We want a toy drone for our online shop: a small four-rotor craft whose arms fold in round the body to make a ball, so a child can drop it in a school bag. It's for indoor flying, ages eight and up, and it's a cheap product. Plan on 100,000 a year. Open and ready to fly it should fit within 180 mm square, folded within 110 mm in every direction, and it should weigh no more than 65 g. It steers over 2.4 GHz from the sensor glove that another team is doing, and it has to hold its height by itself. I also want a small camera that looks ahead and sends video to a phone, a glowing top, and some way to tell front from back in the air.

We need 6 minutes of hovering on a charge. Children must be able to take the battery out and put it back without tools, and it has to charge from the 3.7 V USB lead we already sell, which ends in a keyed two-pole socket at 2.0 mm pitch. The arms have to stay open at full lift and stay shut in a bag, and a child must be able to open and close them by hand with nothing to lock.

Returns are what kill us on this sort of toy: it arrives broken, or an arm snaps on the first day. It must survive a 1 m drop in its carton and a fall from 2 m onto a hard floor. Worn propellers should be replaceable at home. Keep the blades away from floor, furniture and fingers as well as the weight allows. If something blocks a propeller, the motors must cut out within half a second. It has to pass European and American toy safety testing.

# The design

**Which way the arms fold**

The brief pulls two ways. Big rotors hover on little power, but everything must close into 110 mm. I put the rotors on a 100 mm square with 56.6 mm propellers, which leaves 43 mm between neighbouring discs. Each arm is hinged 25.3 mm from the middle, on the body's diagonal, so the rotor sits 45.4 mm beyond its hinge.

The arms could fold down or up. Folded down, lift would press each open arm against its stop and nothing else would have to hold it. But the propellers stand on top of the arms, so they would end up outside the ball, where a carton or a school bag bends them. Folded up, they lie inside. I choose up, and accept that full lift now tries to fold every arm.

Each arm is a dished petal, a patch of a 52 mm radius ball. Open, the four petals are the feet and hold the belly 13 mm off the floor. Folded, they are the shell, with about 40 mm left open between opposite tips at the top. The petal passes under the propeller and rises at its far end to 28.2 mm, about blade height, 6 mm beyond the blade tips. Two windows in each petal let the air through.

**Lift and battery**

The working mass is 50 g. A cautious sum by pieces comes to 58 g: arms with motors 26, propellers and shafts 2, shells, door and springs 14, battery 10, boards, camera and screws 6. I check against the higher figure.

Brushless motors would last longer, but each needs a three-phase driver and three leads through its hinge. For a cheap toy I take 7 x 16 mm brushed coreless motors with the propeller straight on the 1 mm shaft. At 3.7 V each gives about 26 g of thrust, so the four lift 104 g: 2.1 times 50 g, or 1.8 times 58 g. Behind the resistance of cell, leads and switches I estimate 1.6 times the weight on a full cell and 1.4 on a half-used one, still to be tested. Hovering takes the motor's rated 0.8 mN m. Full thrust takes about 0.8 x 26 / 14.5 = 1.4 mN m, against a peak of 2. The two bushes inside the can are the only rotor bearings. Rotors on one diagonal turn the same way and the other pair opposite, so there are two hands of propeller.

Hovering draws 14 W, or about 4 A. A 400 mAh pouch cell gives 0.4 / 4 = 0.1 h, which is 6 minutes to an empty cell. A 600 mAh cell would fly longer, but at about 5 g more it leaves only 2 g under the mass limit and cuts further into the lift on a half-used cell. The model has the small cell. It can give 25 x 0.4 = 10 A and the plug 9 A, and the controller keeps the total to 8.5 A.

**Holding an arm against its own lift**

Full thrust of 0.26 N at 45.4 mm puts 12 mN m on the hinge. A spring nose drops into one of two notches in the arm's round knuckle and rests on a 35 degree flank, so it pushes the arm onto its stop and takes up play. With 6 N on the nose, the holding torque without friction is 6 x 5.45 x sin 35° = 19 mN m, 1.6 times the load. From the open notch the knuckle goes on rising for 22 degrees, so an arm knocked slightly up is not folded by thrust.

A spring finger moulded into the shell would save a piece. But 6 N at 1.5 mm deflection on an 11 mm length needs ABS about 1.1 mm thick, held at 2% strain for life, and it would creep until the arms sagged. So each hinge gets a stamped leaf of 0.3 mm stainless spring steel 301, staked under the top shell.

The hinge pin is a bought 1.7 x 16 screw. Its plain shank carries the knuckle, and only its tip cuts a thread, in the far cheek of the fork. The fork is 10.5 mm wide at the axis for a 9.9 mm knuckle. The motor's two leads run in a channel under the arm's spine, closed by a press-on cover, and pass below a closed barrel round the screw, which cannot chafe them. Folding takes 3.6 mm of lead, paid out by a bow in the arm and another behind the fork.

**Filling a 52 mm body**

The battery lies low, in a bay open through the belly. Its door hooks in at one end and clicks at the other, and a fingernail frees it. The socket hangs on its own leads, so it comes out with the cell and both housings can be gripped.

The flight board lies on four posts above the bay, with the gyro, barometer, 2.4 GHz radio and motor switches. The Wi-Fi video board is 17 x 13 mm. Flat, it would take about a sixth of the flight board's area, so it stands upright, and the top shell rises round it as a cone. That puts the lamp and its clear dome at the peak. Green lamps in front and red behind show the heading, and the front propellers are white, the rear black. The camera sits in a small ball in the front wall, looking 15 degrees down.

The slide switch feeds the controller, dome lamp and video board, but not the motors, whose current would need a far larger switch. With it off, the motor switches are held shut down. If the battery stayed connected to them, one that failed on would still spin its propeller, so a transistor in the battery's line to the motors, worked by the slide switch, must cut them off too. It isn't in the circuit yet, and will cost about 0.05 V at full throttle.

**Making and putting together**

At 100,000 a year the shells, arms, covers, door, camera ball and switch cap are moulded in ABS, the propellers in PP and the dome in clear PC. Walls are about 1 mm, mostly with 1 degree of draft. The arm needs one side core for its hinge bores and notches. The lower shell needs five, four for the hinges and one for the camera port, and is the most complicated tool. Foam pads are die cut.

Each arm gets its motor and cover, its leads go through the fork, and the hinge screw follows. Then come the camera, the board with its two screws, and the motor leads, soldered from above. The top shell brings springs, dome and lamp. It is tied to the rest by one plug and held by two screws. Battery and door follow, and the propellers are pressed on last. They are a push fit, meant to pull off again by hand. A new arm means taking the top off and soldering two leads, which is a workshop job.

**Against the brief**

- Open size: met, 162 mm square.
- Folded size: met, about 98 mm across and 90 high. The blades must first be turned in line with their arms, because crosswise they foul their neighbours. A picture in the leaflet shows this.
- Mass: met on paper by the model as drawn, at 50 to 58 g. Still open with the blade guards, the larger cell and its pack, which have 7 g between them on the higher figure. To be weighed.
- Hovering time: missed in practice. The 6 minutes empties the cell, and keeping a tenth back leaves 5.4. It needs a larger cell and bay: at 65 g hovering draws about 4 x (65 / 58)^1.5 = 4.75 A, so 6 minutes with that reserve take 0.475 / 0.9 = 0.53 Ah. The lift left on a half-used cell, about 1.4 x 58 / 65 = 1.25 times the weight before any loss to the guards, is to be tested. Hovering then also takes 0.8 x 65 / 58 = 0.9 mN m, over the motor's rated 0.8, so its heating must be worked out; if it runs too hot or lift falls short, a stronger motor is needed.
- Arms stay shut in a bag: missed by estimate. About 0.6 N at a petal's tip pulls an arm open, so a rim that catches on something can do it, and a pen can reach the blades through the open top. I also estimate that a press of about 10 N on a tip starts to bend the shell behind the folded stop. A stiff push-fit case round the ball must hold the arms shut and keep off pens and presses, to be tested; 110 mm leaves 6 mm a side for it.
- Arms stay open: met by calculation at 1.6 times full lift. To be tested after warm storage, since the plastic under the springs can creep.
- Opening by hand: an estimated 50 mN m, or 0.6 N at the petal's tip. To be tested.
- Charging lead: provided for. The cell's plug has the same two poles and pitch; its key and polarity are to be checked against the lead.
- Battery without tools: provided for. The latch lets go at an estimated 7 N, to be tested with children.
- Glove control, height hold and video: provided for; to be tested in flight.
- Glowing top: provided for, brightness to be tested.
- Telling front from back: provided for, to be tested in flight. The lamps face up, so from below only the propellers' colours show it.
- Propellers replaced at home: provided for by the push fit. The pull-off force, and the grip after several changes, are to be tested. A spare must be of the right hand.
- Blocked propeller: set to cut out after 0.3 s above 2.2 A. A motor blocked at low throttle may draw less than that, so the limit must fall with the throttle. To be tested from idle to full.
- Blade guarding: partly met. The petals keep the blades off the floor and shield them at the outer end. But the windows are open and the petal's side rims lie about 17 mm below the blades, so fingers can reach in from below, from the sides and from above. Full rings at blade height would foul each other when the arms fold, as crosswise blades do, and a cage taken off to fold could be left off. The windows need bars, and the side rims must rise about half-way to the blades, where folded neighbours nearly meet; the weight and lost lift have to be worked out. From above the blades stay open.
- Toy safety: to be tested, with blades open at the sides and above and a small battery that comes out without a tool the main risks. American rules want a tool for a battery that fits the small-parts cylinder, so the cell needs a hard pack as long as the bay, too long for that cylinder. A test house must confirm the pack and the guarded blades for both markets before tooling.
- Carton drop and 2 m fall: to be tested. An upward knock folds an arm, but a sideways one goes straight into the hinge screw and its ABS cheeks, and one from above levers the arm's heel against its stop. The stress in cheeks and stop must be worked out before tooling, and whichever is too weak made thicker.
- Price: not costed.

The model that follows doesn't yet have the guards, the larger cell with its pack, the transistor that cuts off the motors, or the case. The guards, the cell with its pack, the transistor, and the sums on motor heat and hinge strength hold up its release for tooling. The case must be ready before the first sale.

design.py (build123d, millimetres) builds the pieces and their assembly, and ends with product, the parts list, where each made piece names the folder of its shop programs. Its other words: bodies: what moves as one, the first standing still; joins: how the copies of a body hold; joints: a tree, each at 0 in the pose drawn; holds_by: the pair that keeps a setting, or hand, or load; flexible: thin and springy; stops: copies that meet at the end of a range; cables: drawn only; order: each copy with the way it comes from, and how far; show: about six seconds of the product at work; set: formed after fitting; bends: pressed aside as the other moves; yearly: how many are made in a year; spec: the ratings, loads, sizes and flows of such a product; turn: leaves its place by turning; drives: what moves each axis; balances: it walks, flies, swims or balances; tolerances: datums, sizes and fits that matter, by piece. Part 1 of 2:

FILE: design.py
"""Folding ball quadcopter: four petal arms that close round a body with a lit dome and a camera."""
import functools
import math

from build123d import *


WALL = 1.0
DRAFT, SHUT_OFF = 1.0, 3.5  # degrees; the second where the halves of a mould slide onto each other
DIAGONALS = (45, 135, 225, 315)  # rear right, rear left, front left, front right; the camera looks along -y
ON_FLOOR = (Align.CENTER, Align.CENTER, Align.MIN)
HANGING = (Align.CENTER, Align.CENTER, Align.MAX)

# Rotors
ROTOR_PITCH = 100
ROTOR_R = ROTOR_PITCH / math.sqrt(2)
BLADE_ANGLES = (-52, 50, 98, 47)
MOTOR_D, MOTOR_L, MOTOR_TOP = 7, 16, 21.7  # 716 coreless motor
MOTOR_SEAT = MOTOR_TOP - MOTOR_L
SHAFT_D, SHAFT_OUT = 1.0, 5
HUB_D, HUB_FOOT, HUB_WAIST, HUB_SHOULDER, HUB_TOP = 3.8, 22.7, 24.8, 28.4, 29.3
HUB_DIMPLE_D, HUB_DIMPLE = 1.6, 0.25
HUB_BORE = SHAFT_D - 0.05  # push fit on the 1 mm motor shaft
PROP_R, TIP_ROUND = 28.3, 2.3
BLADE_CREST, BLADE_CAMBER = 27.9, 0.3
BLADE_NOSE, BLADE_THICK, BLADE_TAIL = 0.7, 0.92, 0.6  # round leading edge, middle and trailing edge; thick enough for the melt to reach the tips
# Blade stations: radius, half chord in plan, rise from the trailing to the leading edge
BLADE = [(1, 1.3, 2.0), (5, 2.7, 2.8), (9, 3.6, 2.9), (13, 3.9, 2.8), (17, 3.9, 2.3), (21, 3.6, 1.7), (25, 3.2, 1.25), (29, 2.5, 0.85)]

# Hinges; an arm's x runs out along its diagonal
HINGE_R, HINGE_Z, FOLD = 25.3, 23.1, 90
DRUM_R, HEEL_R = 4.8, 3.0
HEEL_FOOT = 17  # the heel meets the fork from here up to the shelf
DRUM_CORE_D, DRUM_CORE = 1.7, (2.9, 28)  # its radius and angle from the axis
DRUM_TAIL = 1.7  # how far the drum reaches behind the axis
GROOVE_W, BARREL_R, CHEEK_END, CHEEK_FOOT = 5.6, 2.0, 27.4, 14.2  # the leads pass between two thick cheeks, under the screw's barrel
PIVOT_D, PIVOT_L, PIVOT_HEAD_D, PIVOT_THREAD = 1.7, 16, 3.0, 3.9  # a tapping screw is the hinge pin
PIVOT_SEAT = 6.9  # from the arm's middle to the screw's head
PIVOT_BORE, PIVOT_PILOT, PIVOT_SINK, LEAD_IN = 1.9, 1.3, 3.5, 0.4

# Detent: a steel leaf under each hood drops its nose into one of two notches of the drum
LEAF_T, LEAF_BEND_R, LEAF_ROOT_W, LEAF_NOSE_W, LEAF_CORNER = 0.3, 1.2, 7.5, 4.4, 1
LEAF_Z, LEAF_TAIL, LEAF_ROOT, LEAF_TIP = 30, 10.1, 15.3, 0.8  # its seat, where it begins, where it leaves the seat, and its run past the nose
LEAF_SLOPES = (0, -4, -45, 50)  # of the seat, the spring, and the two sides of the nose
LEAF_FREE = 8  # the root is bent so many degrees further than it sits: 6 N on the drum
STUD_X, STUD_Y, STUD_D, STUD_HOLE, STUD_HEAD = 12, 1.9, 1.5, 1.6, (3.0, 2.3, 0.7)  # head: across at the leaf, across at its crown, high
NOSE_ANGLE, NOSE_R, NOTCH_FLANK = 78, LEAF_BEND_R + LEAF_T, 35
OPEN_DEPTH, FOLDED_DEPTH, NOTCH_PLAY = 0.85, 0.65, 0.25  # the nose stays on the flank, and presses the arm onto its stop
RAMP_R, RAMP_ANGLE = 4.45, 22  # from the open notch the drum goes on rising, so that thrust cannot fold a knocked arm

# Petal: a patch of the ball that the four folded arms make
BALL_X, BALL_R, PETAL_T, PETAL_TIP = 59.5, 52, 1.1, 105.3
ROOT_X, ROOT_Z = 25.4, 15
PETAL_EDGE = [(24, 6.8), (30, 8.4), (37, 12.5), (45.4, 20), (54, 25), (68, 27.9), (84, 25.5), (94, 20), (100.3, 14), (104.3, 6.5)]
WINDOW_EDGE = [(42.7, 7.5), (44.7, 12), (54, 19.8), (68, 23.4), (83, 21.6), (92.5, 16.8), (98.5, 11), (101.2, 6.2), (100.4, 3.1), (95, 1.7),
               (87, 1.6), (80.5, 1.9), (77, 3.2), (74.3, 5.4), (70.5, 6.35), (66, 5.6), (61, 4.8), (54, 4.0), (47.5, 4.3), (44, 5.1)]
EDGE_EYE, WINDOW_EYE = (BALL_X, 0, 77), (64.5, 12, 77)  # the edges' faces point here
SPINE_TOP = [(HINGE_R + DRUM_R, HINGE_Z), (30.6, 20), (33, 15.8), (38, 11.2), (45, 7.3), (54, 5.2), (68, 5.8)]
SPINE_ROOF = [(CHEEK_END, HINGE_Z - BARREL_R), (29.5, 19.2), (32.2, 15.2), (37.4, 10.45), (44.6, 6.45), (54, 4.25), (68, 4.85)]
# Spine in plan: x, half width at the floor, half width at SPINE_HIGH
SPINE_PLAN = [(18, 5.35, 4.85), (30, 5.35, 4.85), (37, 4.6, 2.2), (46, 3.6, 1.5), (55, 3.4, 1.5), (62, 3.95, 1.9), (68, 4.0, 1.9)]
SPINE_HIGH, SPINE_WALL, SPINE_ROUND = 29, 0.95, 0.7
CUP_FOOT_R, CUP_TOP_R, CUP_TOP, CUP_ROOM_R = 5.9, 5.4, 15, 4.45
CUP_RIBS, CUP_RIB_W, CUP_GRIP, LEAD_HOLE = 6, 0.9, MOTOR_D - 0.09, 4.6  # crush ribs on the 7 mm can
CUP_RIDGE_R, CUP_RIDGE_OUT = 2.0, 0.45  # a ridge runs up the cup from the saddle
SADDLE_X, SADDLE_Z, SADDLE_HALF, SADDLE_ROUND = 60, 7.6, 4.35, 1.8
RIB_R, RIB_SHIFT = 1.4, 2.9  # the rib from the cup sinks into the tip
PEGS_X, PEG_D, PEG_HOLE, PEG_L, PEG_BOSS = (36, 62.5), 1.0, 0.91, 2.6, 2.9  # wire cover
COVER_START, COVER_END, COVER_PLAY = 26.2, 74.8, 0.15

# Lower shell
BODY_HALF, CORNER_R, CORNER_ROUND, HOLLOW = 26.2, 29.6, 1.2, 2.3
WALL_FOOT, WALL_TOP = 19, 28.2
FORK_HALF, FORK_BACK, SHELF_Z = 5.15, HINGE_R - DRUM_R - 0.3, HINGE_Z - DRUM_TAIL
LEAD_NOTCH, LEAD_FLOOR, FORK_RIB, FORK_MOUTH = 2.6, WALL_FOOT + WALL, 2.0, 0.5
BAY_HALF, BAY_FOOT, BAY_ROOM_HALF, BAY_ROOM_END = 11.8, 14, 10.7, 24.9  # bay for an 802030 cell and its plug
BAY_BLEND, BAY_ROUND = 2.5, 0.6
BAY_TOP, POCKET_END, POCKET_ROOF = SHELF_Z, 16.7, 24.1
WELL_X, WELL_HALF, WELL_START, WELL_END = 22, 8.9, 10.3, 14.3  # the roof is open at both ends of the cell
BELLY_Z, BELLY_HALF = 14.8, 15
CAMERA_Z, CAMERA_Y, CAMERA_R, CAMERA_TILT, CAMERA_FACE, CAMERA_BACK = 19.5, -22.3, 5.0, 15, 3.6, 1.5
PORT_D, PORT_Y, CHIN_R = 10.2, -23, 6.1
EAR_END, EAR_Y, EAR_FRONT = 7.0, (0.8, 3.0), 0.65
WING_Y, WING_H, WING_T, WING_FLARE = -1.1, 3.0, 0.95, 0.9  # two wings spring out in front of the backstops
BACKSTOP_X, BACKSTOP_Y, BACKSTOP_TOP = 5.45, -15.9, 22.3  # they take a push on the camera
RAIL_X, RAIL_W, RAIL_L, RAIL_PLAY = 5.15, 1.1, 4, 0.1  # the wings lie on two rails, which keep the camera level and at its tilt
RAIL_SLOPE = CAMERA_TILT + SHUT_OFF  # that of a wing's lower edge
MODULE_W, MODULE_T, LENS_D, LENS_L = 5.0, 3.0, 3.0, 0.8
SCREW_D, SCREW_L, SCREW_HEAD_D, SCREW_PILOT, SCREW_CLEAR, BOSS_D = 1.4, 4, 2.7, 1.1, 1.6, 3.2
TOP_SCREW_X, BOSS_TOP = 23.7, 27.6

# Battery door
DOOR_T, DOOR_PLAY, DOOR_HALF, DOOR_RIB_X, DOOR_LEAD = 1.0, 0.2, 24.4, 23.2, 0.45
LIP_X, LIP_Y, LIP_W, LIP_TOP, LIP_PLAY = 23.8, 5.5, 2.4, BAY_FOOT + DOOR_T, 0.5
LATCH_X, LATCH_Z, LATCH_R, LATCH_BARB, LATCH_FOOT = 21.3, 20.3, 2.0, 0.65, BAY_FOOT + 0.3
LATCH_W = 2 * LIP_Y + LIP_W
NAIL_W, NAIL_TOP, GRIP_W, GRIP_END, GRIP_T = 6.6, 17, 5.4, 24.9, 1.0  # the latch's grip lies sunk in a notch of the wall

# Top shell
SEAM = WALL_TOP  # the screws draw both ledges down on the rim
PLATEAU_Z, PLATEAU_HALF, BEVEL = 32.5, 17.4, 0.75
HOOD_HALF, HOOD_ROOM, HOOD_END, HOOD_CURL = 6.15, 5.22, 29.5, 2.8
HOOD_ROOT = PLATEAU_HALF * math.sqrt(2) - HOOD_HALF
PANEL_Z, PANEL_END, LEDGE_Z, LEDGE_HALF, VENT_X, VENT_Y, VENT_D = 31.7, 22.2, 29.6, 9.4, 20.4, 6.2, 1.2
BADGE_TOP, BADGE_FOOT, EYE_X, EYE_Y, EYE = (20.9, 30.5), (22.9, 28.8), 20.7, 8.6, (2.4, 2.9)
BADGE_TIP = (21.5, 11.5)
CONE = [(14.2, PLATEAU_Z), (12.9, 33.4), (11.9, 36.5), (10.6, 42), (9.4, 47.5)]  # radius, height
CRATER_R, CRATER_FLOOR, CRATER_HOLE_R = 8.35, 44.2, 6.7
DOME_R, DOME_T, DOME_RIM, DOME_TOP, DOME_PIP_D = 8.2, 1.05, 47.8, 50.4, 3.4
LEG_W, LEG_BARB, LEG_CATCH, LEG_PLAY = 3.0, 0.35, 40.6, 0.2
RIB_T, ROOF_RIB_FOOT, ROOF_RIB_Y = 0.9, 29.6, 3.3
LUG_FOOT, LUG_Y, LUG_PLAY = 25.8, 4.8, 0.12  # lugs guide the top into the rim before anything else meets

# Electrics
BOARD_T, BOARD_Z = 0.8, 26.3
BOARD_EDGE = [(21.5, 4), (8.1, 17.4), (11.9, 21.2), (10.6, 22.5), (6.2, 22.5), (3.6, 18.4)]  # one quarter, with the ear that carries a lamp
BOARD_POST, BOARD_PEG_D, BOARD_RESTS_X = (7.6, 13.6), 1.4, (-9.5, 15)  # two posts take screws and two end in pegs
BARO_AT, BARO_PAD, BARO_SEAT = (14.1, 0), (5, 5, 4), 31
SWITCH_Y, KNOB, KNOB_OUT, KNOB_PLAY = 15.9, (2.6, 2.0), 1.3, 0.4  # the switch's own ends stop the knob, not the slot
CAP_GRIP = 0.04  # the cap is a push fit on the switch's lever
SOCKET_X, SOCKET_Y, SOCKET, SOCKET_PITCH = -20.1, 4.1, (3.2, 6.2, 4.5), 2.0
PLUG_OUT, PLUG_IN = 3.5, 3.0
POWER_LEAD_D, POWER_BEND_R = 1.5, 4.5  # AWG 22 in silicone
BATTERY, BATTERY_PAD = (32, 20, 8), (20, 14, 1.5)
WIFI, WIFI_Y, WIFI_FOOT, WIFI_PLAY = (17, 2.4, 13), 3.5, 28.5, 0.3  # the video module stands in the cone, on its header
HEADER_Y, HEADER_PITCH, HEADER_WAYS = 5.4, 2.0, 4
LAMP_SOCKET_Y, LAMP_SOCKET, LAMP_PITCH, LAMP_PLUG_OUT = 9.2, (4.25, 3.2, 4.2), 1.25, 1.5
LED_BASE, LED_D, LED_H, LED_PADS = (2.5, 2.0, 1.3), 1.9, 2.9, 1.45
MOTOR_PADS = ((10.9, 12.3), (12.6, 10.6))  # plus and minus of the rear right motor; the others are mirrored
POWER_PADS, AERIAL_PAD = ((-18.2, 1.4), (-20.2, 1.4)), (-5.1, -6.8)
LAMP_R, LAMP_LEADS = 8.1, ((-1, 5.4), (1, 5.4))
WIRE_HOLE, PIN_HOLE, POWER_HOLE, LAMP_PIN_HOLE, PAD_CORNER = 0.7, 0.9, 1.1, 0.5, 1

# Power switch
SLIDE_SWITCH_L = 8.5  # body length along the travel
SLIDE_SWITCH_W = 3.7  # body width
SLIDE_SWITCH_H = 3.5  # body height, along the lever
SLIDE_SWITCH_TURN = 0  # 0: lever up from the board, 90: lever level with the board
SLIDE_SWITCH_MID = 1.75  # height of the body's middle above the board
SLIDE_SWITCH_LEVER = 2  # how far the lever stands out
SLIDE_SWITCH_LEVER_X = 2  # lever size along the travel
SLIDE_SWITCH_LEVER_Y = 1.5  # lever size across
SLIDE_SWITCH_TRAVEL = 2  # travel from one position to the next
SLIDE_SWITCH_WAYS = 2  # positions
SLIDE_SWITCH_PINS = [[-2.5, 0], [0, 0], [2.5, 0]]  # pins' places on the board, x and y
SLIDE_SWITCH_PEGS = []  # x of the frame's solder legs, if it has them
SLIDE_SWITCH_PIN = 0.6  # pin width


def lean(height, angle=DRAFT):
    return height * math.tan(math.radians(angle))


def on_hinge(radius, angle):
    """A point (x, z) round the hinge's axis."""
    return HINGE_R + radius * math.cos(math.radians(angle)), HINGE_Z + radius * math.sin(math.radians(angle))


def ahead(point, angle, length):
    """The point that lies length further on, at that slope."""
    return point[0] + length * math.cos(math.radians(angle)), point[1] + length * math.sin(math.radians(angle))


def on_ball(x, y=0, radius=BALL_R):
    """Height of the petal's outer face over a point of the plan."""
    return BALL_R - math.sqrt(radius**2 - (x - BALL_X) ** 2 - y**2)


def drafted(sketch, start, end, angle=DRAFT):
    """The plan as it is at height start, narrowing by the draft on its way up or down to end."""
    face = sketch.faces()[0].moved(Pos(0, 0, start))
    with BuildPart() as prism:
        extrude(face if face.normal_at().Z > 0 else -face, amount=abs(end - start), taper=angle)
        if end < start:
            mirror(about=Plane.XY.offset(start), mode=Mode.REPLACE)
    return prism.part


def block(length, width, start, end, at=(0, 0), angle=DRAFT):
    """A drafted rectangular block."""
    with BuildSketch() as plan:
        with Locations(at):
            Rectangle(length, width)
    return drafted(plan.sketch, start, end, angle)


def post(diameter, start, end, at=(0, 0), angle=DRAFT):
    """A drafted round post or core pin."""
    with BuildPart() as pin:
        with Locations(Location((*at, start), (0 if end > start else 180, 0, 0))):
            Cone(diameter / 2, diameter / 2 - lean(abs(end - start), angle), abs(end - start), align=ON_FLOOR)
    return pin.part


def slab(points, half, plane=Plane.XZ):
    """A polygon drawn on an upright plane and carried half to each side."""
    with BuildPart() as part:
        with BuildSketch(plane):
            with BuildLine():
                Polyline(*points, close=True)
            make_face()
        extrude(amount=half, both=True)
    return part.part


def prism(points, start, end, angle=DRAFT):
    """A drafted polygon; its corners run anticlockwise."""
    with BuildSketch() as plan:
        with BuildLine():
            Polyline(*points, close=True)
        make_face()
    return drafted(plan.sketch, start, end, angle)


def rod(diameter, x, z, y0, y1, angle=0):
    """A cylinder along y, or a core pin that narrows towards +y."""
    with BuildPart() as part:
        with BuildSketch(Plane((x, y0, z), z_dir=(0, 1, 0))):
            Circle(diameter / 2)
        extrude(amount=y1 - y0, taper=angle)
    return part.part


# ---------------------------------------------------------------- Arm


@functools.cache
def ball(radius):
    with BuildPart() as part:
        with Locations(Pos(BALL_X, 0, BALL_R) * Rot(90, 0, 0) * Rot(0, 0, 90)):
            Sphere(radius)
    return part.part


def fan(points, eye, closed):
    """The cone from the eye through an outline on the ball."""
    with BuildPart() as cone:
        for z in (-10, 45):
            spread = [(eye[2] - z) / (eye[2] - on_ball(x, y)) for x, y in points]
            seen = [(eye[0] + (x - eye[0]) * k, eye[1] + (y - eye[1]) * k) for (x, y), k in zip(points, spread)]
            with BuildSketch(Plane.XY.offset(z)):
                with BuildLine():
                    Spline(*seen, periodic=closed)
                    if not closed:
                        Line(seen[-1], seen[0])
                make_face()
        loft(ruled=True)
    return cone.part


@functools.cache
def petal_outline():
    return fan([*PETAL_EDGE, (PETAL_TIP, 0), *[(x, -y) for x, y in reversed(PETAL_EDGE)]], EDGE_EYE, False)


@functools.cache
def petal_windows():
    return [fan([(x, side * y) for x, y in WINDOW_EDGE], (WINDOW_EYE[0], side * WINDOW_EYE[1], WINDOW_EYE[2]), True) for side in (1, -1)]


def spine_plan(level, inset):
    with BuildSketch() as plan:
        with BuildLine():
            for side in (1, -1):
                edge = [(row[0], side * (row[level] - inset)) for row in SPINE_PLAN]
                Line(*edge[:2])
                Spline(*edge[1:], tangents=((1, 0), (1, 0)), tangent_scalars=(1, 1))
            for row in (SPINE_PLAN[0], SPINE_PLAN[-1]):
                Line((row[0], row[level] - inset), (row[0], inset - row[level]))
        make_face()
    return plan.sketch


def spine_flanks(inset):
    with BuildPart() as flanks:
        loft([spine_plan(1, inset).moved(Pos(0, 0, -1)), spine_plan(2, inset).moved(Pos(0, 0, SPINE_HIGH))], ruled=True)
    return flanks.part


def heel_x(z):
    """The heel leans with the fork's stop, so that the two meet over their whole height."""
    return HINGE_R - HEEL_R - lean(HINGE_Z - z)


@functools.cache
def spine():
    """Knuckle, neck and spine as one solid."""
    tail = (HINGE_R - DRUM_TAIL, HINGE_Z + math.sqrt(DRUM_R**2 - DRUM_TAIL**2))
    heel = (HINGE_R - DRUM_TAIL, HINGE_Z + math.sqrt(HEEL_R**2 - DRUM_TAIL**2))
    with BuildPart() as part:
        with BuildSketch(Plane.XZ):
            with BuildLine():
                ThreePointArc(tail, on_hinge(DRUM_R, 45), SPINE_TOP[0])
                Spline(*SPINE_TOP, tangents=((0, -1), (1, 0.1)), tangent_scalars=(1, 1))
                Polyline(SPINE_TOP[-1], (SPINE_TOP[-1][0], -0.5), (heel_x(-0.5), -0.5), on_hinge(HEEL_R, 180))
                ThreePointArc(on_hinge(HEEL_R, 180), on_hinge(HEEL_R, 150), heel)
                Line(heel, tail)
            make_face()
        extrude(amount=8, both=True)
        add(spine_flanks(0), mode=Mode.INTERSECT)
        crest = part.edges().filter_by(lambda e: e.bounding_box().max.X > HINGE_R + 2 and e.bounding_box().min.Z > 3 and abs(e.center().Y) > 2.5)
        fillet(crest, SPINE_ROUND)
    return part.part


@functools.cache
def arm_room():
    """The lead channel under the spine and the room under the cup's floor."""
    with BuildPart() as room:
        with BuildSketch(Plane.XZ):
            with BuildLine():
                Spline(*SPINE_ROOF, tangents=((1, -0.6), (1, 0.1)), tangent_scalars=(1, 1))
                Polyline(SPINE_ROOF[-1], (SPINE_ROOF[-1][0], -0.8), (FORK_BACK, -0.8), (FORK_BACK, CHEEK_FOOT), (CHEEK_END - 0.1, CHEEK_FOOT), SPINE_ROOF[0])
            make_face()
        extrude(amount=8, both=True)
        add(spine_flanks(SPINE_WALL), mode=Mode.INTERSECT)
        add(post(2 * CUP_ROOM_R + 0.6, -0.8, MOTOR_SEAT - WALL + 0.05, (ROTOR_R, 0)))
    return room.part


@functools.cache
def cup_room():
    """The motor's seat: six ribs grip the can."""
    with BuildPart() as room:
        add(post(2 * CUP_ROOM_R, CUP_TOP + 1, MOTOR_SEAT, (ROTOR_R, 0)))
        with BuildPart(mode=Mode.PRIVATE) as ribs:
            with PolarLocations(CUP_ROOM_R, CUP_RIBS, 180 / CUP_RIBS):
                add(block(3, CUP_RIB_W + 0.2, MOTOR_SEAT - 1, CUP_TOP - 0.3, angle=0.6))
            with BuildSketch(Plane.XZ):
                Polygon((0, 0), (CUP_GRIP / 2, 0), (CUP_GRIP / 2, CUP_TOP - 1.2), (CUP_GRIP / 2 + 0.5, CUP_TOP), (0, CUP_TOP), align=None)
            revolve(axis=Axis.Z, mode=Mode.SUBTRACT)
        with Locations((ROTOR_R, 0)):
            add(ribs.part, mode=Mode.SUBTRACT)
    return room.part


def lead_groove():
    """Runs under and behind the barrel, so that neither the screw nor a stop can reach the leads."""
    top, foot = HINGE_Z + DRUM_R + 1, CHEEK_FOOT - 1
    with BuildPart() as groove:
        with BuildSketch(Plane.XZ):
            with BuildLine():
                ThreePointArc(on_hinge(BARREL_R, 270), on_hinge(BARREL_R, 200), on_hinge(BARREL_R, 140))
                Polyline(on_hinge(BARREL_R, 140), ahead(on_hinge(BARREL_R, 140), 50, 3.4), (HINGE_R, top), (FORK_BACK, top), (FORK_BACK, foot), (CHEEK_END + 1, foot),
                         SPINE_ROOF[0], on_hinge(BARREL_R, 270))
            make_face()
        extrude(amount=GROOVE_W, both=True)
        flank = [(GROOVE_W / 2 + lean(abs(z - HINGE_Z)), z) for z in (foot - 1, HINGE_Z, top + 1)]
        add(slab([*flank, *[(-y, z) for y, z in reversed(flank)]], 40, Plane.YZ), mode=Mode.INTERSECT)
    return groove.part


def notch(angle, points):
    """A cut across the drum, drawn with x along the radius at that angle."""
    return Pos(HINGE_R, 0, HINGE_Z) * Rot(0, -angle, 0) * slab(points, 6)


def flank(depth, side, radius):
    """Foot and top of the flank that the nose bears on when it lies so deep; the top is at that radius."""
    orbit, slope = DRUM_R + NOSE_R - depth, math.radians(NOTCH_FLANK)
    touch = (orbit - NOSE_R * math.cos(slope), side * NOSE_R * math.sin(slope))
    along = orbit * math.sin(slope)
    down = (touch[0] - (orbit - NOSE_R - NOTCH_PLAY)) / math.sin(slope)
    up = math.sqrt(radius**2 - (orbit * math.cos(slope) - NOSE_R) ** 2) - along
    return [ahead(touch, side * (90 - NOTCH_FLANK), run) for run in (-down, up)]


def notches():
    """The open notch with its ramp, and the folded one."""
    foot, top = flank(OPEN_DEPTH, -1, RAMP_R)
    ramp = math.degrees(math.atan2(top[1], top[0])) - RAMP_ANGLE
    crest = ahead((0, 0), ramp, DRUM_R)
    beyond = (2 * crest[0] - top[0], 2 * crest[1] - top[1])
    opened = notch(NOSE_ANGLE, [foot, top, beyond, (6.5, beyond[1]), (6.5, 2.4), (5, 2.4), (foot[0], 0.6)])
    foot, top = flank(FOLDED_DEPTH, 1, DRUM_R + 0.7)
    folded = notch(NOSE_ANGLE - FOLD, [foot, top, (7.5, top[1]), (7.5, -3.2), (4.6, -1.5), (foot[0], -0.6)])
    return [opened, folded]


def drum_bores():
    """The pivot's bore with its lead-in, and a second one that cores the drum out."""
    with BuildPart() as bores:
        add(rod(PIVOT_BORE + 2 * lean(6, 0.55), HINGE_R, HINGE_Z, -6, 6, 0.55))
        add(rod(PIVOT_BORE + 2 * (1 + LEAD_IN), HINGE_R, HINGE_Z, -6, -5 + LEAD_IN, 45))
        add(rod(DRUM_CORE_D, *on_hinge(*DRUM_CORE), -6, 6, 0.55))
    return bores.part


def saddle():
    """The collar where the spine meets the cup."""
    with BuildPart() as part:
        add(block(12, 2 * SADDLE_HALF, -0.5, SADDLE_Z, (SADDLE_X + 5.4, 0), 5))
        fillet(part.edges().filter_by(lambda e: e.center().Z > 0 and e.center().X < SADDLE_X + 8), SADDLE_ROUND)
    return part.part


def tip_rib():
    """The round rib from the cup to the petal's tip."""
    with BuildPart() as part:
        with BuildSketch(Plane.YZ.offset(BALL_X + RIB_SHIFT)):
            with Locations((0, PETAL_T + 0.6)):
                Circle(RIB_R)
        revolve(axis=Axis((BALL_X + RIB_SHIFT, 0, BALL_R), (0, -1, 0)), revolution_arc=33)
    return part.part.rotate(Axis((BALL_X + RIB_SHIFT, 0, BALL_R), (0, -1, 0)), 15)


def peg_boss(x):
    return post(PEG_BOSS + 0.15, on_ball(x) + 6.8, on_ball(x) - 0.5, (x, 0), 0.6)


def peg_top(x):
    return on_ball(x, 0, BALL_R - WALL) + PEG_L


def make_arm():
    with BuildPart() as petal:
        add(ball(BALL_R))
        add(ball(BALL_R - PETAL_T), mode=Mode.SUBTRACT)
        add(petal_outline(), mode=Mode.INTERSECT)
        add(petal_windows(), mode=Mode.SUBTRACT)
        split(bisect_by=Plane.YZ.offset(ROOT_X))
    with BuildPart() as back:
        add(spine())
        with Locations((ROTOR_R, 0, 0)):
            Cone(CUP_FOOT_R, CUP_TOP_R, CUP_TOP, align=ON_FLOOR)
        fillet(back.edges().filter_by(GeomType.CIRCLE).filter_by(lambda e: abs(e.radius - CUP_TOP_R) < 0.01), 0.3)
        add([saddle(), tip_rib()])
        add(post(2 * CUP_RIDGE_R, SADDLE_Z - 1, CUP_TOP - 0.6, (ROTOR_R - (CUP_FOOT_R + CUP_TOP_R) / 2 + CUP_RIDGE_R - CUP_RIDGE_OUT, 0), 2))
        add(slab([(ROTOR_R + 4, 1), (ROTOR_R + 4, 7), (ROTOR_R + 9, 6), (ROTOR_R + 9, 1)], WALL / 2))  # gusset
        add(ball(BALL_R - PETAL_T / 2), mode=Mode.INTERSECT)
    with BuildPart() as bosses:
        add([peg_boss(x) for x in PEGS_X])
        add(ball(BALL_R - WALL), mode=Mode.INTERSECT)
        add(back.part, mode=Mode.INTERSECT)
    with BuildPart() as arm:
        add(petal.part)
        add(back.part)
        add(slab([(15, HEEL_FOOT), (heel_x(HEEL_FOOT) + 0.3, HEEL_FOOT), (ROOT_X, ROOT_Z), (ROOT_X, 5), (15, 5)], 12), mode=Mode.SUBTRACT)  # relief under the heel
        add(arm_room().cut(bosses.part), mode=Mode.SUBTRACT)
        add(lead_groove(), mode=Mode.SUBTRACT)
        add(cup_room(), mode=Mode.SUBTRACT)
        with Locations((ROTOR_R, 0, MOTOR_SEAT)):
            Cylinder(LEAD_HOLE / 2, 3, mode=Mode.SUBTRACT)
        for x in PEGS_X:
            # The peg crushes on six flats and does not split its boss
            with BuildSketch(Plane.XY.offset(peg_top(x) + 0.3)):
                with Locations((x, 0)):
                    RegularPolygon(PEG_HOLE / 2, 6, major_radius=False)
            extrude(amount=-6, mode=Mode.SUBTRACT)
        add([*notches(), drum_bores()], mode=Mode.SUBTRACT)
    return arm.part


def make_wire_cover():
    """Closes the lead channel flush with the ball."""
    # The channel narrows as it climbs
    def half(row):
        z = on_ball(max(row[0], COVER_START), 4, BALL_R - WALL)
        return row[1] + (row[2] - row[1]) * (z + 1) / (SPINE_HIGH + 1) - SPINE_WALL - COVER_PLAY
    edge = [(max(row[0], COVER_START), half(row)) for row in SPINE_PLAN]
    with BuildPart() as cover:
        with BuildSketch(Plane.XY.offset(-1)):
            with BuildLine():
                for side in (1, -1):
                    Line(*[(x, side * y) for x, y in edge[:2]])
                    Spline(*[(x, side * y) for x, y in edge[1:]], tangents=((1, 0), (1, 0)), tangent_scalars=(1, 1))
                for x, y in (edge[0], edge[-1]):
                    Line((x, y), (x, -y))
            make_face()
            with Locations((ROTOR_R, 0)):
                Circle(CUP_ROOM_R + 0.2 - COVER_PLAY)
            # Flat for the gate and for a blade to lift the cover
            with Locations((COVER_END, 0)):
                Rectangle(2, 6, align=(Align.MIN, Align.CENTER), mode=Mode.SUBTRACT)
        extrude(amount=20)
        add(ball(BALL_R), mode=Mode.INTERSECT)
        add(ball(BALL_R - WALL), mode=Mode.SUBTRACT)
        for x in PEGS_X:
            with Locations((x, 0, peg_top(x))):
                Cylinder(PEG_D / 2, PEG_L + 0.55, align=HANGING)
        chamfer(cover.edges().filter_by(GeomType.CIRCLE).filter_by(lambda e: abs(e.radius - PEG_D / 2) < 0.01), 0.2)
    return cover.part


def leaf_runs():
    """The four straights of the detent leaf, such that its nose lies in the open notch."""
    radius, turns = LEAF_BEND_R + LEAF_T / 2, [math.radians(slope) for slope in LEAF_SLOPES]
    end = ahead(on_hinge(DRUM_R + NOSE_R - OPEN_DEPTH, NOSE_ANGLE), LEAF_SLOPES[2] - 90, radius)
    dx = end[0] - LEAF_ROOT + radius * math.sin(turns[2])
    dz = end[1] - (LEAF_Z - LEAF_T / 2) + radius * (1 - math.cos(turns[2]))
    across = math.sin(turns[2] - turns[1])
    return (LEAF_ROOT - LEAF_TAIL, (dx * math.sin(turns[2]) - dz * math.cos(turns[2])) / across, (dz * math.cos(turns[1]) - dx * math.sin(turns[1])) / across, LEAF_TIP)


LEAF_TAPER = (LEAF_ROOT + 0.6, LEAF_ROOT + leaf_runs()[1] - 0.6)  # where it begins and ends


def make_detent_leaf():
    """Drawn as it is fitted."""
    radius = LEAF_BEND_R + LEAF_T / 2
    with BuildPart() as leaf:
        with BuildSketch(Plane.XZ):
            with BuildLine():
                ends = []
                for side in (1, -1):
                    here = (LEAF_TAIL, LEAF_Z - LEAF_T / 2 + side * LEAF_T / 2)
                    ends.append(here)
                    for run, slope, following in zip(leaf_runs(), LEAF_SLOPES, (*LEAF_SLOPES[1:], None)):
                        here = Line(here, ahead(tuple(here), slope, run)) @ 1
                        if following is not None:
                            here = JernArc(here, ahead((0, 0), slope, 1), radius - side * math.copysign(LEAF_T / 2, following - slope), following - slope) @ 1
                    ends.append(here)
                Line(ends[0], ends[2])
                Line(ends[1], ends[3])
            make_face()
        extrude(amount=LEAF_ROOT_W, both=True)
        with BuildSketch(Plane.XY.offset(HINGE_Z)) as plan:
            edge = [(LEAF_TAIL, LEAF_ROOT_W / 2), (LEAF_TAPER[0], LEAF_ROOT_W / 2), (LEAF_TAPER[1], LEAF_NOSE_W / 2), (HOOD_END, LEAF_NOSE_W / 2)]
            Polygon(*[(x, -y) for x, y in edge], *reversed(edge), align=None)
            fillet(plan.vertices().group_by(Axis.X)[0], LEAF_CORNER)
            with Locations((STUD_X, STUD_Y), (STUD_X, -STUD_Y)):
                Circle(STUD_HOLE / 2, mode=Mode.SUBTRACT)
        extrude(amount=10, mode=Mode.INTERSECT)
    return leaf.part


# ---------------------------------------------------------------- Propellers


def blade_line(row, hand, side=0):
    """Trailing edge, middle and centre of the nose of a station, as (y, z): its camber line, or with side 1 or -1 its upper or lower face."""
    _, half, rise = row
    camber = BLADE_CAMBER * min(half / 3.5, 1)
    line = [(-half, BLADE_CREST - rise), (0, BLADE_CREST - rise / 2 + camber), (half - BLADE_NOSE / 2, BLADE_CREST)]
    return [(hand * y, z + side * thick / 2) for (y, z), thick in zip(line, (BLADE_TAIL, BLADE_THICK, BLADE_NOSE))]


def propeller(hand):
    """hand 1 lifts when it turns anticlockwise from above, -1 clockwise."""
    with BuildPart() as blade:
        for row in BLADE:
            upper, lower = blade_line(row, hand, 1), blade_line(row, hand, -1)
            with BuildSketch(Plane.YZ.offset(row[0])):
                with BuildLine():
                    Spline(*upper)
                    Spline(*lower)
                    Line(upper[0], lower[0])
                    ThreePointArc(upper[2], (hand * row[1], BLADE_CREST), lower[2])
                make_face()
        loft()
        with BuildSketch(Plane.XY.offset(HUB_FOOT)) as tip:
            with BuildLine():
                Polyline((0, -6), (PROP_R - 5, -6), (PROP_R - 0.8, -TIP_ROUND))
                ThreePointArc((PROP_R - 0.8, -TIP_ROUND), (PROP_R, 0), (PROP_R - 0.8, TIP_ROUND))
                Polyline((PROP_R - 0.8, TIP_ROUND), (PROP_R - 5, 6), (0, 6), (0, -6))
            make_face()
        extrude(tip.sketch, amount=10, dir=(0, 0, 1), mode=Mode.INTERSECT)
    with BuildPart() as prop:
        with BuildSketch(Plane.XZ):
            with BuildLine():
                Polyline((0, HUB_TOP - HUB_DIMPLE), (0, MOTOR_TOP + SHAFT_OUT), (HUB_BORE / 2, MOTOR_TOP + SHAFT_OUT), (HUB_BORE / 2, HUB_FOOT + 0.3), (HUB_BORE / 2 + 0.2, HUB_FOOT),
                         (HUB_D / 2 - 0.3, HUB_FOOT), (HUB_D / 2, HUB_WAIST), (HUB_D / 2 - 0.04, HUB_SHOULDER))
                RadiusArc((HUB_D / 2 - 0.04, HUB_SHOULDER), (HUB_D / 2 - 0.94, HUB_TOP), -0.95)
                Polyline((HUB_D / 2 - 0.94, HUB_TOP), (HUB_DIMPLE_D / 2, HUB_TOP), (HUB_DIMPLE_D / 2 - 0.15, HUB_TOP - HUB_DIMPLE), (0, HUB_TOP - HUB_DIMPLE))
            make_face()
        revolve(axis=Axis.Z)
        with PolarLocations(0, 2):
            add(blade.part)
    return prop.part


def make_propeller_a():
    return propeller(-1)


def make_propeller_b():
    return propeller(1)


# ---------------------------------------------------------------- Lower shell

WALL_HALF = CORNER_R * math.sqrt(2) - BODY_HALF
HOLLOW_R = (WALL_HALF**2 + HOLLOW**2) / (2 * HOLLOW)
FORK_STOP = heel_x(WALL_TOP + 1) - 0.02


def body_walls(inset, corner, fork_back):
    """The square with cut corners, hollow front and rear and four forks, drafted down from the rim."""
    top, foot = WALL_TOP + inset, 12
    inset -= lean(inset)
    with BuildPart() as part:
        add(block(2 * (BODY_HALF - inset), 2 * (BODY_HALF - inset), top, foot))
        with PolarLocations(BODY_HALF - HOLLOW + HOLLOW_R, 2, 90):
            add(post(2 * (HOLLOW_R + inset + lean(top - foot + 1)), foot - 1, top + 1), mode=Mode.SUBTRACT)
        add(block(2 * corner, 2 * corner, top, foot), rotation=(0, 0, 45), mode=Mode.INTERSECT)
        if not inset:
            fillet(part.edges().filter_by(lambda e: e.bounding_box().size.Z > 1), CORNER_ROUND)
        grown = lean(top - foot + 1)
        with PolarLocations(fork_back + 10, 4, 45):
            add(block(20 + 2 * grown, 2 * (FORK_HALF + 1.15 * inset + grown), foot - 1, top + 1), mode=Mode.SUBTRACT)
        if not inset:
            mouth = [(corner + run, FORK_HALF + FORK_MOUTH + run + grown * math.sqrt(2)) for run in (-1.2, 1)]
            with PolarLocations(0, 4, 45):
                add(prism([*[(x, -y) for x, y in mouth], *reversed(mouth)], foot - 1, top + 1), mode=Mode.SUBTRACT)
    return part.part


def belly(inset):
    """What lies above the floor: the front part sags to the chin round the camera."""
    with BuildPart() as part:
        with Locations((0, 0, WALL_FOOT + inset)):
            Box(60, 60, 15, align=ON_FLOOR)
        with BuildSketch(Plane.XZ.offset(BAY_HALF - 0.5)):
            with BuildLine():
                ThreePointArc((-BELLY_HALF, WALL_FOOT + inset + 0.1), (0, BELLY_Z + inset), (BELLY_HALF, WALL_FOOT + inset + 0.1))
                Polyline((BELLY_HALF, WALL_FOOT + inset + 0.1), (BELLY_HALF, WALL_TOP), (-BELLY_HALF, WALL_TOP), (-BELLY_HALF, WALL_FOOT + inset + 0.1))
            make_face()
            with Locations((0, CAMERA_Z)):
                Circle(PORT_D / 2 + 0.05 if inset else CHIN_R)
        extrude(amount=18)
    return part.part


@functools.cache
def shell_outside():
    with BuildPart() as part:
        add(belly(0))
        with BuildSketch(Plane.YZ) as bay:
            side = [(BAY_HALF, BAY_FOOT), (BAY_HALF + lean(WALL_FOOT - BAY_FOOT), WALL_FOOT), (BELLY_HALF, WALL_FOOT), (BELLY_HALF, WALL_FOOT + 0.5)]
            Polygon(*side, *[(-y, z) for y, z in reversed(side)], align=None)
            fillet(bay.vertices().filter_by(lambda v: abs(v.Y - WALL_FOOT) < 0.01 and abs(v.X) < BELLY_HALF - 1), BAY_BLEND)
            fillet(bay.vertices().group_by(Axis.Y)[0], BAY_ROUND)
        extrude(amount=30, both=True)
        # A rib under each fork is the stop that the heel of the open arm bears on
        with PolarLocations(HINGE_R - HEEL_R, 4, 45):
            add(block(2 * FORK_RIB + 0.8, 2 * FORK_HALF + 3, WALL_FOOT + 0.5, HEEL_FOOT, angle=8))
        add(body_walls(0, CORNER_R - 0.1, FORK_STOP), mode=Mode.INTERSECT)
    return part.part


LIPS = [(sx * (LIP_X + 1), sy * LIP_Y) for sx in (1, -1) for sy in (1, -1)]
BOARD_POSTS = [(sx * BOARD_POST[0], sy * BOARD_POST[1]) for sx, sy in ((1, 1), (-1, -1), (-1, 1), (1, -1))]
BOARD_SCREWS = BOARD_POSTS[:2]


@functools.cache
def lip_windows():
    """The ways of the core down to the tops of the lips."""
    top = BAY_TOP + 0.1
    grown = 0.05 + lean(top - LIP_TOP, SHUT_OFF)
    with BuildPart() as part:
        add([block(2 + 2 * grown, LIP_W + 2 * grown, top, LIP_TOP, place, SHUT_OFF) for place in LIPS])
        add(block(2 * (BAY_ROOM_END + 0.1), 30, top, LIP_TOP, angle=0.6), mode=Mode.INTERSECT)
    return part.part


def fork_pocket():
    """The pocket over a fork's shelf, and the notch for the leads."""
    top = WALL_TOP + 1
    with BuildPart() as part:
        add(block(4, 2 * FORK_HALF + 0.4, top, SHELF_Z, (FORK_BACK + 1.88, 0), 0.6))
        add(block(6, LEAD_NOTCH + 0.3, top, LEAD_FLOOR, (FORK_BACK + 1, 0)))
        add(slab([(0, LEAD_FLOOR), (FORK_STOP, LEAD_FLOOR), (FORK_STOP + lean(top - LEAD_FLOOR, SHUT_OFF), top), (0, top)], 8), mode=Mode.INTERSECT)
    return part.part


def backstop(side):
    """Stands before a front post of the board; a wing of the camera ball slides past its flank and springs out."""
    x, y = BOARD_POST
    plan = [(BACKSTOP_X - 0.1, BACKSTOP_Y - 0.1), (BACKSTOP_X - 0.1, BACKSTOP_Y + 0.9), (x - 0.8, 0.4 - y), (x + 0.3, 0.4 - y), (x - 0.5, BACKSTOP_Y - 0.1)]
    return prism([(side * px, py) for px, py in plan[::-side]], BAY_FOOT, BACKSTOP_TOP)


def wing_rail(side):
    """Rises from the floor to a backstop; a wing of the camera ball slides in on it and stays there, so that the ball can neither roll nor tip."""
    root = (CAMERA * Pos(0, WING_Y - WING_H / 2 - RAIL_PLAY, -CAMERA_BACK)).position
    with BuildPart() as part:
        add(block(RAIL_W, RAIL_L, BAY_FOOT, BACKSTOP_TOP, (side * RAIL_X, BACKSTOP_Y + 0.4 - RAIL_L / 2)))
        split(bisect_by=Plane(root, z_dir=(0, *ahead((0, 0), 90 + RAIL_SLOPE, 1))), keep=Keep.BOTTOM)
    return part.part


def board_post(place, screw):
    """Carries the flight board, and is tied to the bay's wall."""
    x, y = place
    across = BOSS_D if screw else BOSS_D - 0.8
    with BuildPart() as part:
        add(post(across + 2 * lean(BOARD_Z - BAY_FOOT, 0.6), BAY_FOOT, BOARD_Z, place, 0.6))
        add(block(across - 0.8, 3, BAY_FOOT, POCKET_ROOF, (x, y - math.copysign(1.5, y)), 0.6))
        if screw:
            add(post(SCREW_PILOT + 0.06, BOARD_Z + 0.1, BOARD_Z - SCREW_L - 1, place, 0.5), mode=Mode.SUBTRACT)
            add(post(SCREW_CLEAR + 0.2, BOARD_Z + 0.1, BOARD_Z - 0.3, place, 45), mode=Mode.SUBTRACT)
        else:
            add(post(BOARD_PEG_D + 0.02, BOARD_Z - 0.1, BOARD_Z + BOARD_T + 0.6, place))
            chamfer(part.edges().group_by(Axis.Z)[-1], 0.3)
    return part.part


@functools.cache
def shell_room():
    """The room for the electrics, open at the top."""
    with BuildPart() as room:
        # The corners are solid round the hinge screws and cored above them
        add(body_walls(WALL, CORNER_R - 0.2 - WALL, FORK_BACK - WALL - 0.1))
        with PolarLocations(HINGE_R, 4, 45):
            for side, hole in ((-1, PIVOT_SINK + 0.1), (1, PIVOT_D)):
                add(block(10, 20, 12, HINGE_Z + hole / 2 + WALL, (5 - hole / 2 - WALL - lean(HINGE_Z - 12), side * 10)), mode=Mode.SUBTRACT)
        add(belly(WALL), mode=Mode.INTERSECT)
        add([backstop(1), backstop(-1)], mode=Mode.SUBTRACT)
        add([wing_rail(1), wing_rail(-1)], mode=Mode.SUBTRACT)
        add([board_post(place, place in BOARD_SCREWS) for place in BOARD_POSTS], mode=Mode.SUBTRACT)
        add([block(WALL, 6, POCKET_ROOF, BOARD_Z, (x, 0)) for x in BOARD_RESTS_X], mode=Mode.SUBTRACT)
        # Battery bay and its pocket
        add(block(60, 2 * (BAY_ROOM_HALF + WALL + 0.05), 12, BAY_TOP), mode=Mode.SUBTRACT)
        add([block(4, 2 * (BAY_ROOM_HALF + WALL + 0.6), 12, BAY_TOP, (side * FORK_BACK, 0)) for side in (1, -1)], mode=Mode.SUBTRACT)
        add(block(2 * (POCKET_END + WALL), 2 * (BAY_ROOM_HALF + WALL - 0.15), BAY_TOP - 1, POCKET_ROOF + WALL), mode=Mode.SUBTRACT)
        for side in (1, -1):
            add(post(BOSS_D + 0.25, BAY_TOP - 1, BOSS_TOP, (side * TOP_SCREW_X, 0)), mode=Mode.SUBTRACT)
            add(block(3, BOSS_D - 0.5, BAY_TOP - 1, BOSS_TOP, (side * (TOP_SCREW_X + 1.5), 0)), mode=Mode.SUBTRACT)
            add(post(SCREW_PILOT + 0.04, BOSS_TOP + 0.1, BOSS_TOP - SCREW_L + 0.3, (side * TOP_SCREW_X, 0), 0.5))
        with PolarLocations(0, 4, 45):
            add(fork_pocket())
        add(lip_windows())
    return room.part


@functools.cache
def wells():
    """Openings in the bay's roof: for the latch's bow, for the battery's leads, and to save weight."""
    under = BAY_TOP - WALL - 0.1
    mouth = [(-POCKET_END + 0.2, WELL_HALF - 0.1), (-POCKET_END - 1.4, WELL_HALF - 0.1), (-POCKET_END - 3, BAY_ROOM_HALF - 0.3), (-WELL_X, BAY_ROOM_HALF - 0.3)]
    with BuildPart() as part:
        add(block(2 * LATCH_R + 1.2, LATCH_W + 1, under, LATCH_Z + LATCH_R + 0.5, (LATCH_X, 0), SHUT_OFF))
        add(prism([*mouth, *[(x, -y) for x, y in reversed(mouth)]], under, BAY_TOP + 0.05, SHUT_OFF))
        reach = POCKET_END + WALL + 0.3 - WELL_START
        add(block(reach, 2 * WELL_HALF, under, POCKET_ROOF + WALL + 0.1, (-WELL_START - reach / 2, 0), SHUT_OFF))
        add(block(WELL_END - WELL_START, 2 * WELL_HALF, POCKET_ROOF - 0.1, POCKET_ROOF + WALL + 0.1, ((WELL_START + WELL_END) / 2, 0), SHUT_OFF))
    return part.part


def lip():
    """Holds the door; its lower edges lead the barb and the door in."""
    with BuildPart() as part:
        add(block(2, LIP_W, LIP_TOP, BAY_FOOT))
        chamfer(part.edges().group_by(Axis.Z)[0], 0.3)
    return part.part


@functools.cache
def bay_room():
    """The battery's room, open at the bottom."""
    with BuildPart() as room:
        add(block(2 * BAY_ROOM_END, 2 * BAY_ROOM_HALF, BAY_FOOT - 1, BAY_TOP - WALL, angle=0.6))
        add(block(2 * POCKET_END, 2 * BAY_ROOM_HALF - 0.3, BAY_TOP - WALL - 0.1, POCKET_ROOF, angle=0.6))
        add(wells())
        add(block(4, NAIL_W, BAY_FOOT - 1, NAIL_TOP, (BAY_ROOM_END + 1, 0), SHUT_OFF))
        # Lips that hold the door, and ribs that it shuts against
        with Locations(*LIPS):
            add(lip(), mode=Mode.SUBTRACT)
        with GridLocations(2 * DOOR_RIB_X, 2 * BAY_ROOM_HALF, 2, 2):
            add(block(WALL, 2.4, BAY_TOP, LIP_TOP, angle=0.6), mode=Mode.SUBTRACT)
    return room.part


def pivot_holes(reach=15):
    """Counterbore, bearing and pilot of one hinge screw."""
    with BuildPart() as holes:
        add(rod(PIVOT_SINK + 2 * lean(reach - PIVOT_SEAT, 0.6), HINGE_R, HINGE_Z, -reach, -PIVOT_SEAT, 0.6))
        add(rod(PIVOT_BORE, HINGE_R, HINGE_Z, -PIVOT_SEAT, FORK_HALF + 0.2))
        add(rod(PIVOT_BORE, HINGE_R, HINGE_Z, FORK_HALF + 0.2, FORK_HALF + 0.2 + LEAD_IN, 40))
        add(rod(PIVOT_PILOT + 0.05, HINGE_R, HINGE_Z, FORK_HALF, 14, 0.6))
    return holes.part


def port():
    """Round inside, and bevelled at left and right: its side core draws along the diagonal, as those of the hinges do."""
    with BuildPart() as part:
        for y, bevel in ((CAMERA_Y, 0.01), (PORT_Y, 0.01), (PORT_Y - 2, 2.05)):
            with BuildSketch(Plane.XZ.offset(-y)):
                with Locations((0, CAMERA_Z)):
                    SlotCenterToCenter(2 * bevel, PORT_D)
        loft(ruled=True)
    return part.part


def make_lower_shell():
    with BuildPart() as shell:
        add(shell_outside())
        add(shell_room(), mode=Mode.SUBTRACT)
        add(bay_room(), mode=Mode.SUBTRACT)
        with PolarLocations(0, 4, 45):
            add(pivot_holes(), mode=Mode.SUBTRACT)
        add(port(), mode=Mode.SUBTRACT)
        # Slot for the switch's knob
        with Locations((0, SWITCH_Y, WALL_FOOT + WALL / 2)):
            Box(KNOB[0] + SLIDE_SWITCH_TRAVEL + 2 * KNOB_PLAY, KNOB[1] + 2 * KNOB_PLAY, 2 * WALL, mode=Mode.SUBTRACT)
    return shell.part


def flanks(width, middle=0):
    """The width of the latch, a barb or a tab."""
    return block(12, width, BAY_FOOT, POCKET_ROOF, (LATCH_X, middle), SHUT_OFF)


DOOR_LEDGE, DOOR_BACK, DOOR_BARB = LIP_TOP + DOOR_PLAY, LIP_X - DOOR_PLAY, LIP_X + LATCH_BARB

def make_battery_door():
    """Two tabs lie on the lips at one end of the bay; a U-shaped latch clicks over the other two, and a fingernail presses it back and pulls."""
    ledge, back, barb, inner = DOOR_LEDGE, DOOR_BACK, DOOR_BARB, LATCH_R - DOOR_T
    root, heel = LATCH_X - inner - 0.1, back - 0.05
    with BuildPart() as latch:
        with BuildSketch(Plane.XZ):
            with BuildLine():
                ThreePointArc((LATCH_X - LATCH_R, LATCH_Z), (LATCH_X, LATCH_Z + LATCH_R), (LATCH_X + LATCH_R, LATCH_Z))
                Polyline((LATCH_X + LATCH_R, LATCH_Z), (back, ledge), (back, LATCH_FOOT), (back - DOOR_T, LATCH_FOOT), (LATCH_X + inner, LATCH_Z))
                ThreePointArc((LATCH_X + inner, LATCH_Z), (LATCH_X, LATCH_Z + inner), (LATCH_X - inner, LATCH_Z))
                Polyline((LATCH_X - inner, LATCH_Z), (root, BAY_FOOT), (root - DOOR_T, BAY_FOOT), (LATCH_X - LATCH_R, LATCH_Z))
            make_face()
        extrude(amount=LATCH_W, both=True)
        add(flanks(LATCH_W), mode=Mode.INTERSECT)
        with BuildPart(mode=Mode.PRIVATE) as barbs:
            add(slab([(back - 0.5, ledge), (barb, ledge), (barb - 0.02, ledge + 0.3), (back - 0.5, ledge + 3)], LATCH_W))
            add([flanks(LIP_W, LIP_Y), flanks(LIP_W, -LIP_Y)], mode=Mode.INTERSECT)
        with BuildPart(mode=Mode.PRIVATE) as grip:
            add(slab([(back - 0.5, LATCH_FOOT), (GRIP_END, LATCH_FOOT), (GRIP_END - 0.05, LATCH_FOOT + GRIP_T), (back - 0.5, LATCH_FOOT + GRIP_T)], GRIP_W))
            add(flanks(GRIP_W), mode=Mode.INTERSECT)
        add([barbs.part, grip.part])
    with BuildPart() as tabs:
        add(slab([(heel - WALL, BAY_FOOT), (heel + 0.05, BAY_FOOT), (heel + 0.07, ledge), (barb, ledge), (barb - 0.02, ledge + 0.6), (barb - 0.4, ledge + WALL),
                  (heel - WALL + 0.4, ledge + WALL), (heel - WALL + 0.05, ledge + 0.5)], LATCH_W))
        add([flanks(LIP_W, LIP_Y), flanks(LIP_W, -LIP_Y)], mode=Mode.INTERSECT)
    with BuildPart() as door:
        with BuildSketch(Plane.XY.offset(BAY_FOOT)):
            RectangleRounded(2 * DOOR_HALF, 2 * (BAY_ROOM_HALF - DOOR_PLAY), 0.6)
        extrude(amount=DOOR_T)
        chamfer(door.faces().sort_by(Axis.Z)[-1].edges(), DOOR_LEAD)
        with BuildSketch(Plane.XY.offset(BAY_FOOT)):
            with Locations((root - 0.05, 0)):
                Rectangle(6, LATCH_W + 2 * LIP_PLAY, align=(Align.MIN, Align.CENTER))
            with Locations((-heel, LIP_Y), (-heel, -LIP_Y)):
                Rectangle(6, LIP_W + 2 * LIP_PLAY, align=(Align.MAX, Align.CENTER))
        extrude(amount=DOOR_T, mode=Mode.SUBTRACT)
        add(latch.part)
        add(tabs.part, rotation=(0, 0, 180))
    return door.part


CAP_FOOT = WALL_FOOT + WALL + 0.2
CAP_TOP = BOARD_Z - SLIDE_SWITCH_H - 0.3


def make_switch_cap():
    """Pushed onto the switch's lever; its knob finds the slot wherever the lever stands."""
    with BuildPart() as cap:
        with BuildSketch(Plane.XY.offset(CAP_FOOT)):
            RectangleRounded(KNOB[0] + 2 * SLIDE_SWITCH_TRAVEL + 1.4, 4.4, 0.6)
        extrude(amount=1.2)
        with BuildSketch(Plane.XY.offset(CAP_FOOT)):
            RectangleRounded(SLIDE_SWITCH_LEVER_X + 2.4, 3.9, 0.5)
        extrude(amount=CAP_TOP - CAP_FOOT)
        with BuildSketch(Plane.XY.offset(CAP_FOOT)):
            Rectangle(*KNOB)
        extrude(amount=WALL_FOOT - KNOB_OUT - CAP_FOOT)
        fillet(cap.edges().group_by(Axis.Z)[0], 0.4)
        with Locations((0, 0, BOARD_Z - SLIDE_SWITCH_H - SLIDE_SWITCH_LEVER)):
            Box(SLIDE_SWITCH_LEVER_X - CAP_GRIP, SLIDE_SWITCH_LEVER_Y - CAP_GRIP, 3, align=ON_FLOOR, mode=Mode.SUBTRACT)
        chamfer(cap.faces().sort_by(Axis.Z)[-1].inner_wires()[0].edges(), LEAD_IN)
    return cap.part


def camera_z(y, ahead_by):
    """In the ball's own axes, the upright plane that lies so far ahead of its centre."""
    tilt = math.radians(CAMERA_TILT)
    return ahead_by / math.cos(tilt) - y * math.tan(tilt)


WING_END = CAMERA_Y - BACKSTOP_Y + 0.1


def wing_flanks():
    return block(30, WING_H, -CAMERA_BACK, 2 * WING_END, (0, WING_Y), SHUT_OFF)


def make_camera_ball():
    """The lens looks along z; two ears lie against the inside of the front wall, and two wings hold them there."""
    end = camera_z(WING_Y, WING_END) - 0.5
    with BuildPart() as wings:
        for side in (1, -1):
            out = CAMERA_R + WING_FLARE + 0.1
            add(slab([(side * CAMERA_R, -CAMERA_BACK), (side * out, end), (side * (out - WING_T), end), (side * (CAMERA_R - WING_T), -CAMERA_BACK)], 6))
        add(wing_flanks(), mode=Mode.INTERSECT)
        add(slab([(-6, 0), (6, 0), (6, camera_z(6, WING_END)), (-6, camera_z(-6, WING_END))], 10, Plane.YZ), mode=Mode.INTERSECT)
    with BuildPart() as pod:
        with BuildSketch(Plane.XZ):
            with BuildLine():
                rim = (math.sqrt(CAMERA_R**2 - CAMERA_FACE**2), CAMERA_FACE)
                Polyline(rim, (LENS_D / 2 + 0.5, CAMERA_FACE), (LENS_D / 2 + 0.1, CAMERA_FACE - 0.4), (LENS_D / 2 + 0.1, -CAMERA_BACK), (CAMERA_R, -CAMERA_BACK), (CAMERA_R, 0))
                RadiusArc((CAMERA_R, 0), rim, -CAMERA_R)
            make_face()
        revolve(axis=Axis.Z)
        add(slab([*[(y, -CAMERA_BACK) for y in EAR_Y], *[(y, camera_z(y, EAR_FRONT)) for y in reversed(EAR_Y)]], EAR_END, Plane.YZ))
        add(block(2 * CAMERA_R, WING_H, -CAMERA_BACK, WING_T - CAMERA_BACK, (0, WING_Y)))
        add(wings.part)
        add(block(MODULE_W + 0.3, MODULE_W + 0.3, -CAMERA_BACK - 0.1, CAMERA_FACE - 1.3, angle=0.6), mode=Mode.SUBTRACT)
    return pod.part


# ---------------------------------------------------------------- Top shell and dome


def recess_plan():
    """The room between two hoods, seen from above; it reaches into their skirts."""
    away = (HOOD_ROOM + 0.1) * math.sqrt(2)
    start, end = PLATEAU_HALF - 2, BODY_HALF + 1
    with BuildPart() as part:
        with BuildSketch(Plane.XY.offset(26)):
            Polygon((start, away - start), (end, away - end), (end, end - away), (start, start - away), align=None)
        extrude(amount=8)
    return part.part


BRINK = [(PLATEAU_HALF - 1.5, PLATEAU_Z - WALL), (PLATEAU_HALF - 1.5, PLATEAU_Z), (PLATEAU_HALF - BEVEL, PLATEAU_Z)]  # the plateau's edge, where each panel begins


def lug(face, width, middle=0):
    """Hangs inside the rim of the lower shell, with a lead-in."""
    out = face - LUG_PLAY
    with BuildPart() as part:
        add(slab([(out - WALL, SEAM + 0.2), (out, SEAM + 0.2), (out - 0.05, LUG_FOOT + 1), (out - 0.5, LUG_FOOT), (out - WALL + 0.05, LUG_FOOT)], 20))
        add(block(8, width, SEAM + 0.3, LUG_FOOT - 1, (face, middle)), mode=Mode.INTERSECT)
    return part.part


def side_panel():
    """Steps down from the plateau to the ledge that takes a screw."""
    under = PANEL_Z - WALL
    with BuildPart() as panel:
        add(slab([*BRINK, (PLATEAU_HALF + 0.05, PANEL_Z), (PANEL_END - 0.5, PANEL_Z), (PANEL_END, PANEL_Z - 0.5), (PANEL_END + 0.1, SEAM), (PANEL_END - WALL, SEAM),
                  (PANEL_END - WALL - 0.1, under), (PLATEAU_HALF - 0.1, under), (PLATEAU_HALF - 0.8, PLATEAU_Z - WALL)], 16))
        add(recess_plan(), mode=Mode.INTERSECT)
        with BuildSketch(Plane.XY.offset(SEAM)):
            Polygon((PANEL_END - 0.5, -LEDGE_HALF - 1), (BODY_HALF - 0.3, -LEDGE_HALF), (BODY_HALF - 0.3, LEDGE_HALF), (PANEL_END - 0.5, LEDGE_HALF + 1), align=None)
        extrude(amount=LEDGE_Z - SEAM)
        # Pad inside the wall, which seats on the boss
        with Locations((BODY_HALF - WALL - 0.1, 0, BOSS_TOP)):
            Box(BODY_HALF - PANEL_END - 0.1, 5, 1, align=(Align.MAX, Align.CENTER, Align.MIN))
        add([lug(BODY_HALF - WALL, 3, side * LUG_Y) for side in (1, -1)])
        with Locations((TOP_SCREW_X, 0, BOSS_TOP + WALL + 0.1)):
            Cylinder(SCREW_HEAD_D / 2 + 0.1, 1.2, align=ON_FLOOR, mode=Mode.SUBTRACT)
            Cylinder(SCREW_CLEAR / 2, 4, mode=Mode.SUBTRACT)
        with Locations((VENT_X, VENT_Y, PANEL_Z), (VENT_X, -VENT_Y, PANEL_Z)):
            Cylinder(VENT_D / 2, 2 * WALL + 0.2, mode=Mode.SUBTRACT)
    return panel.part
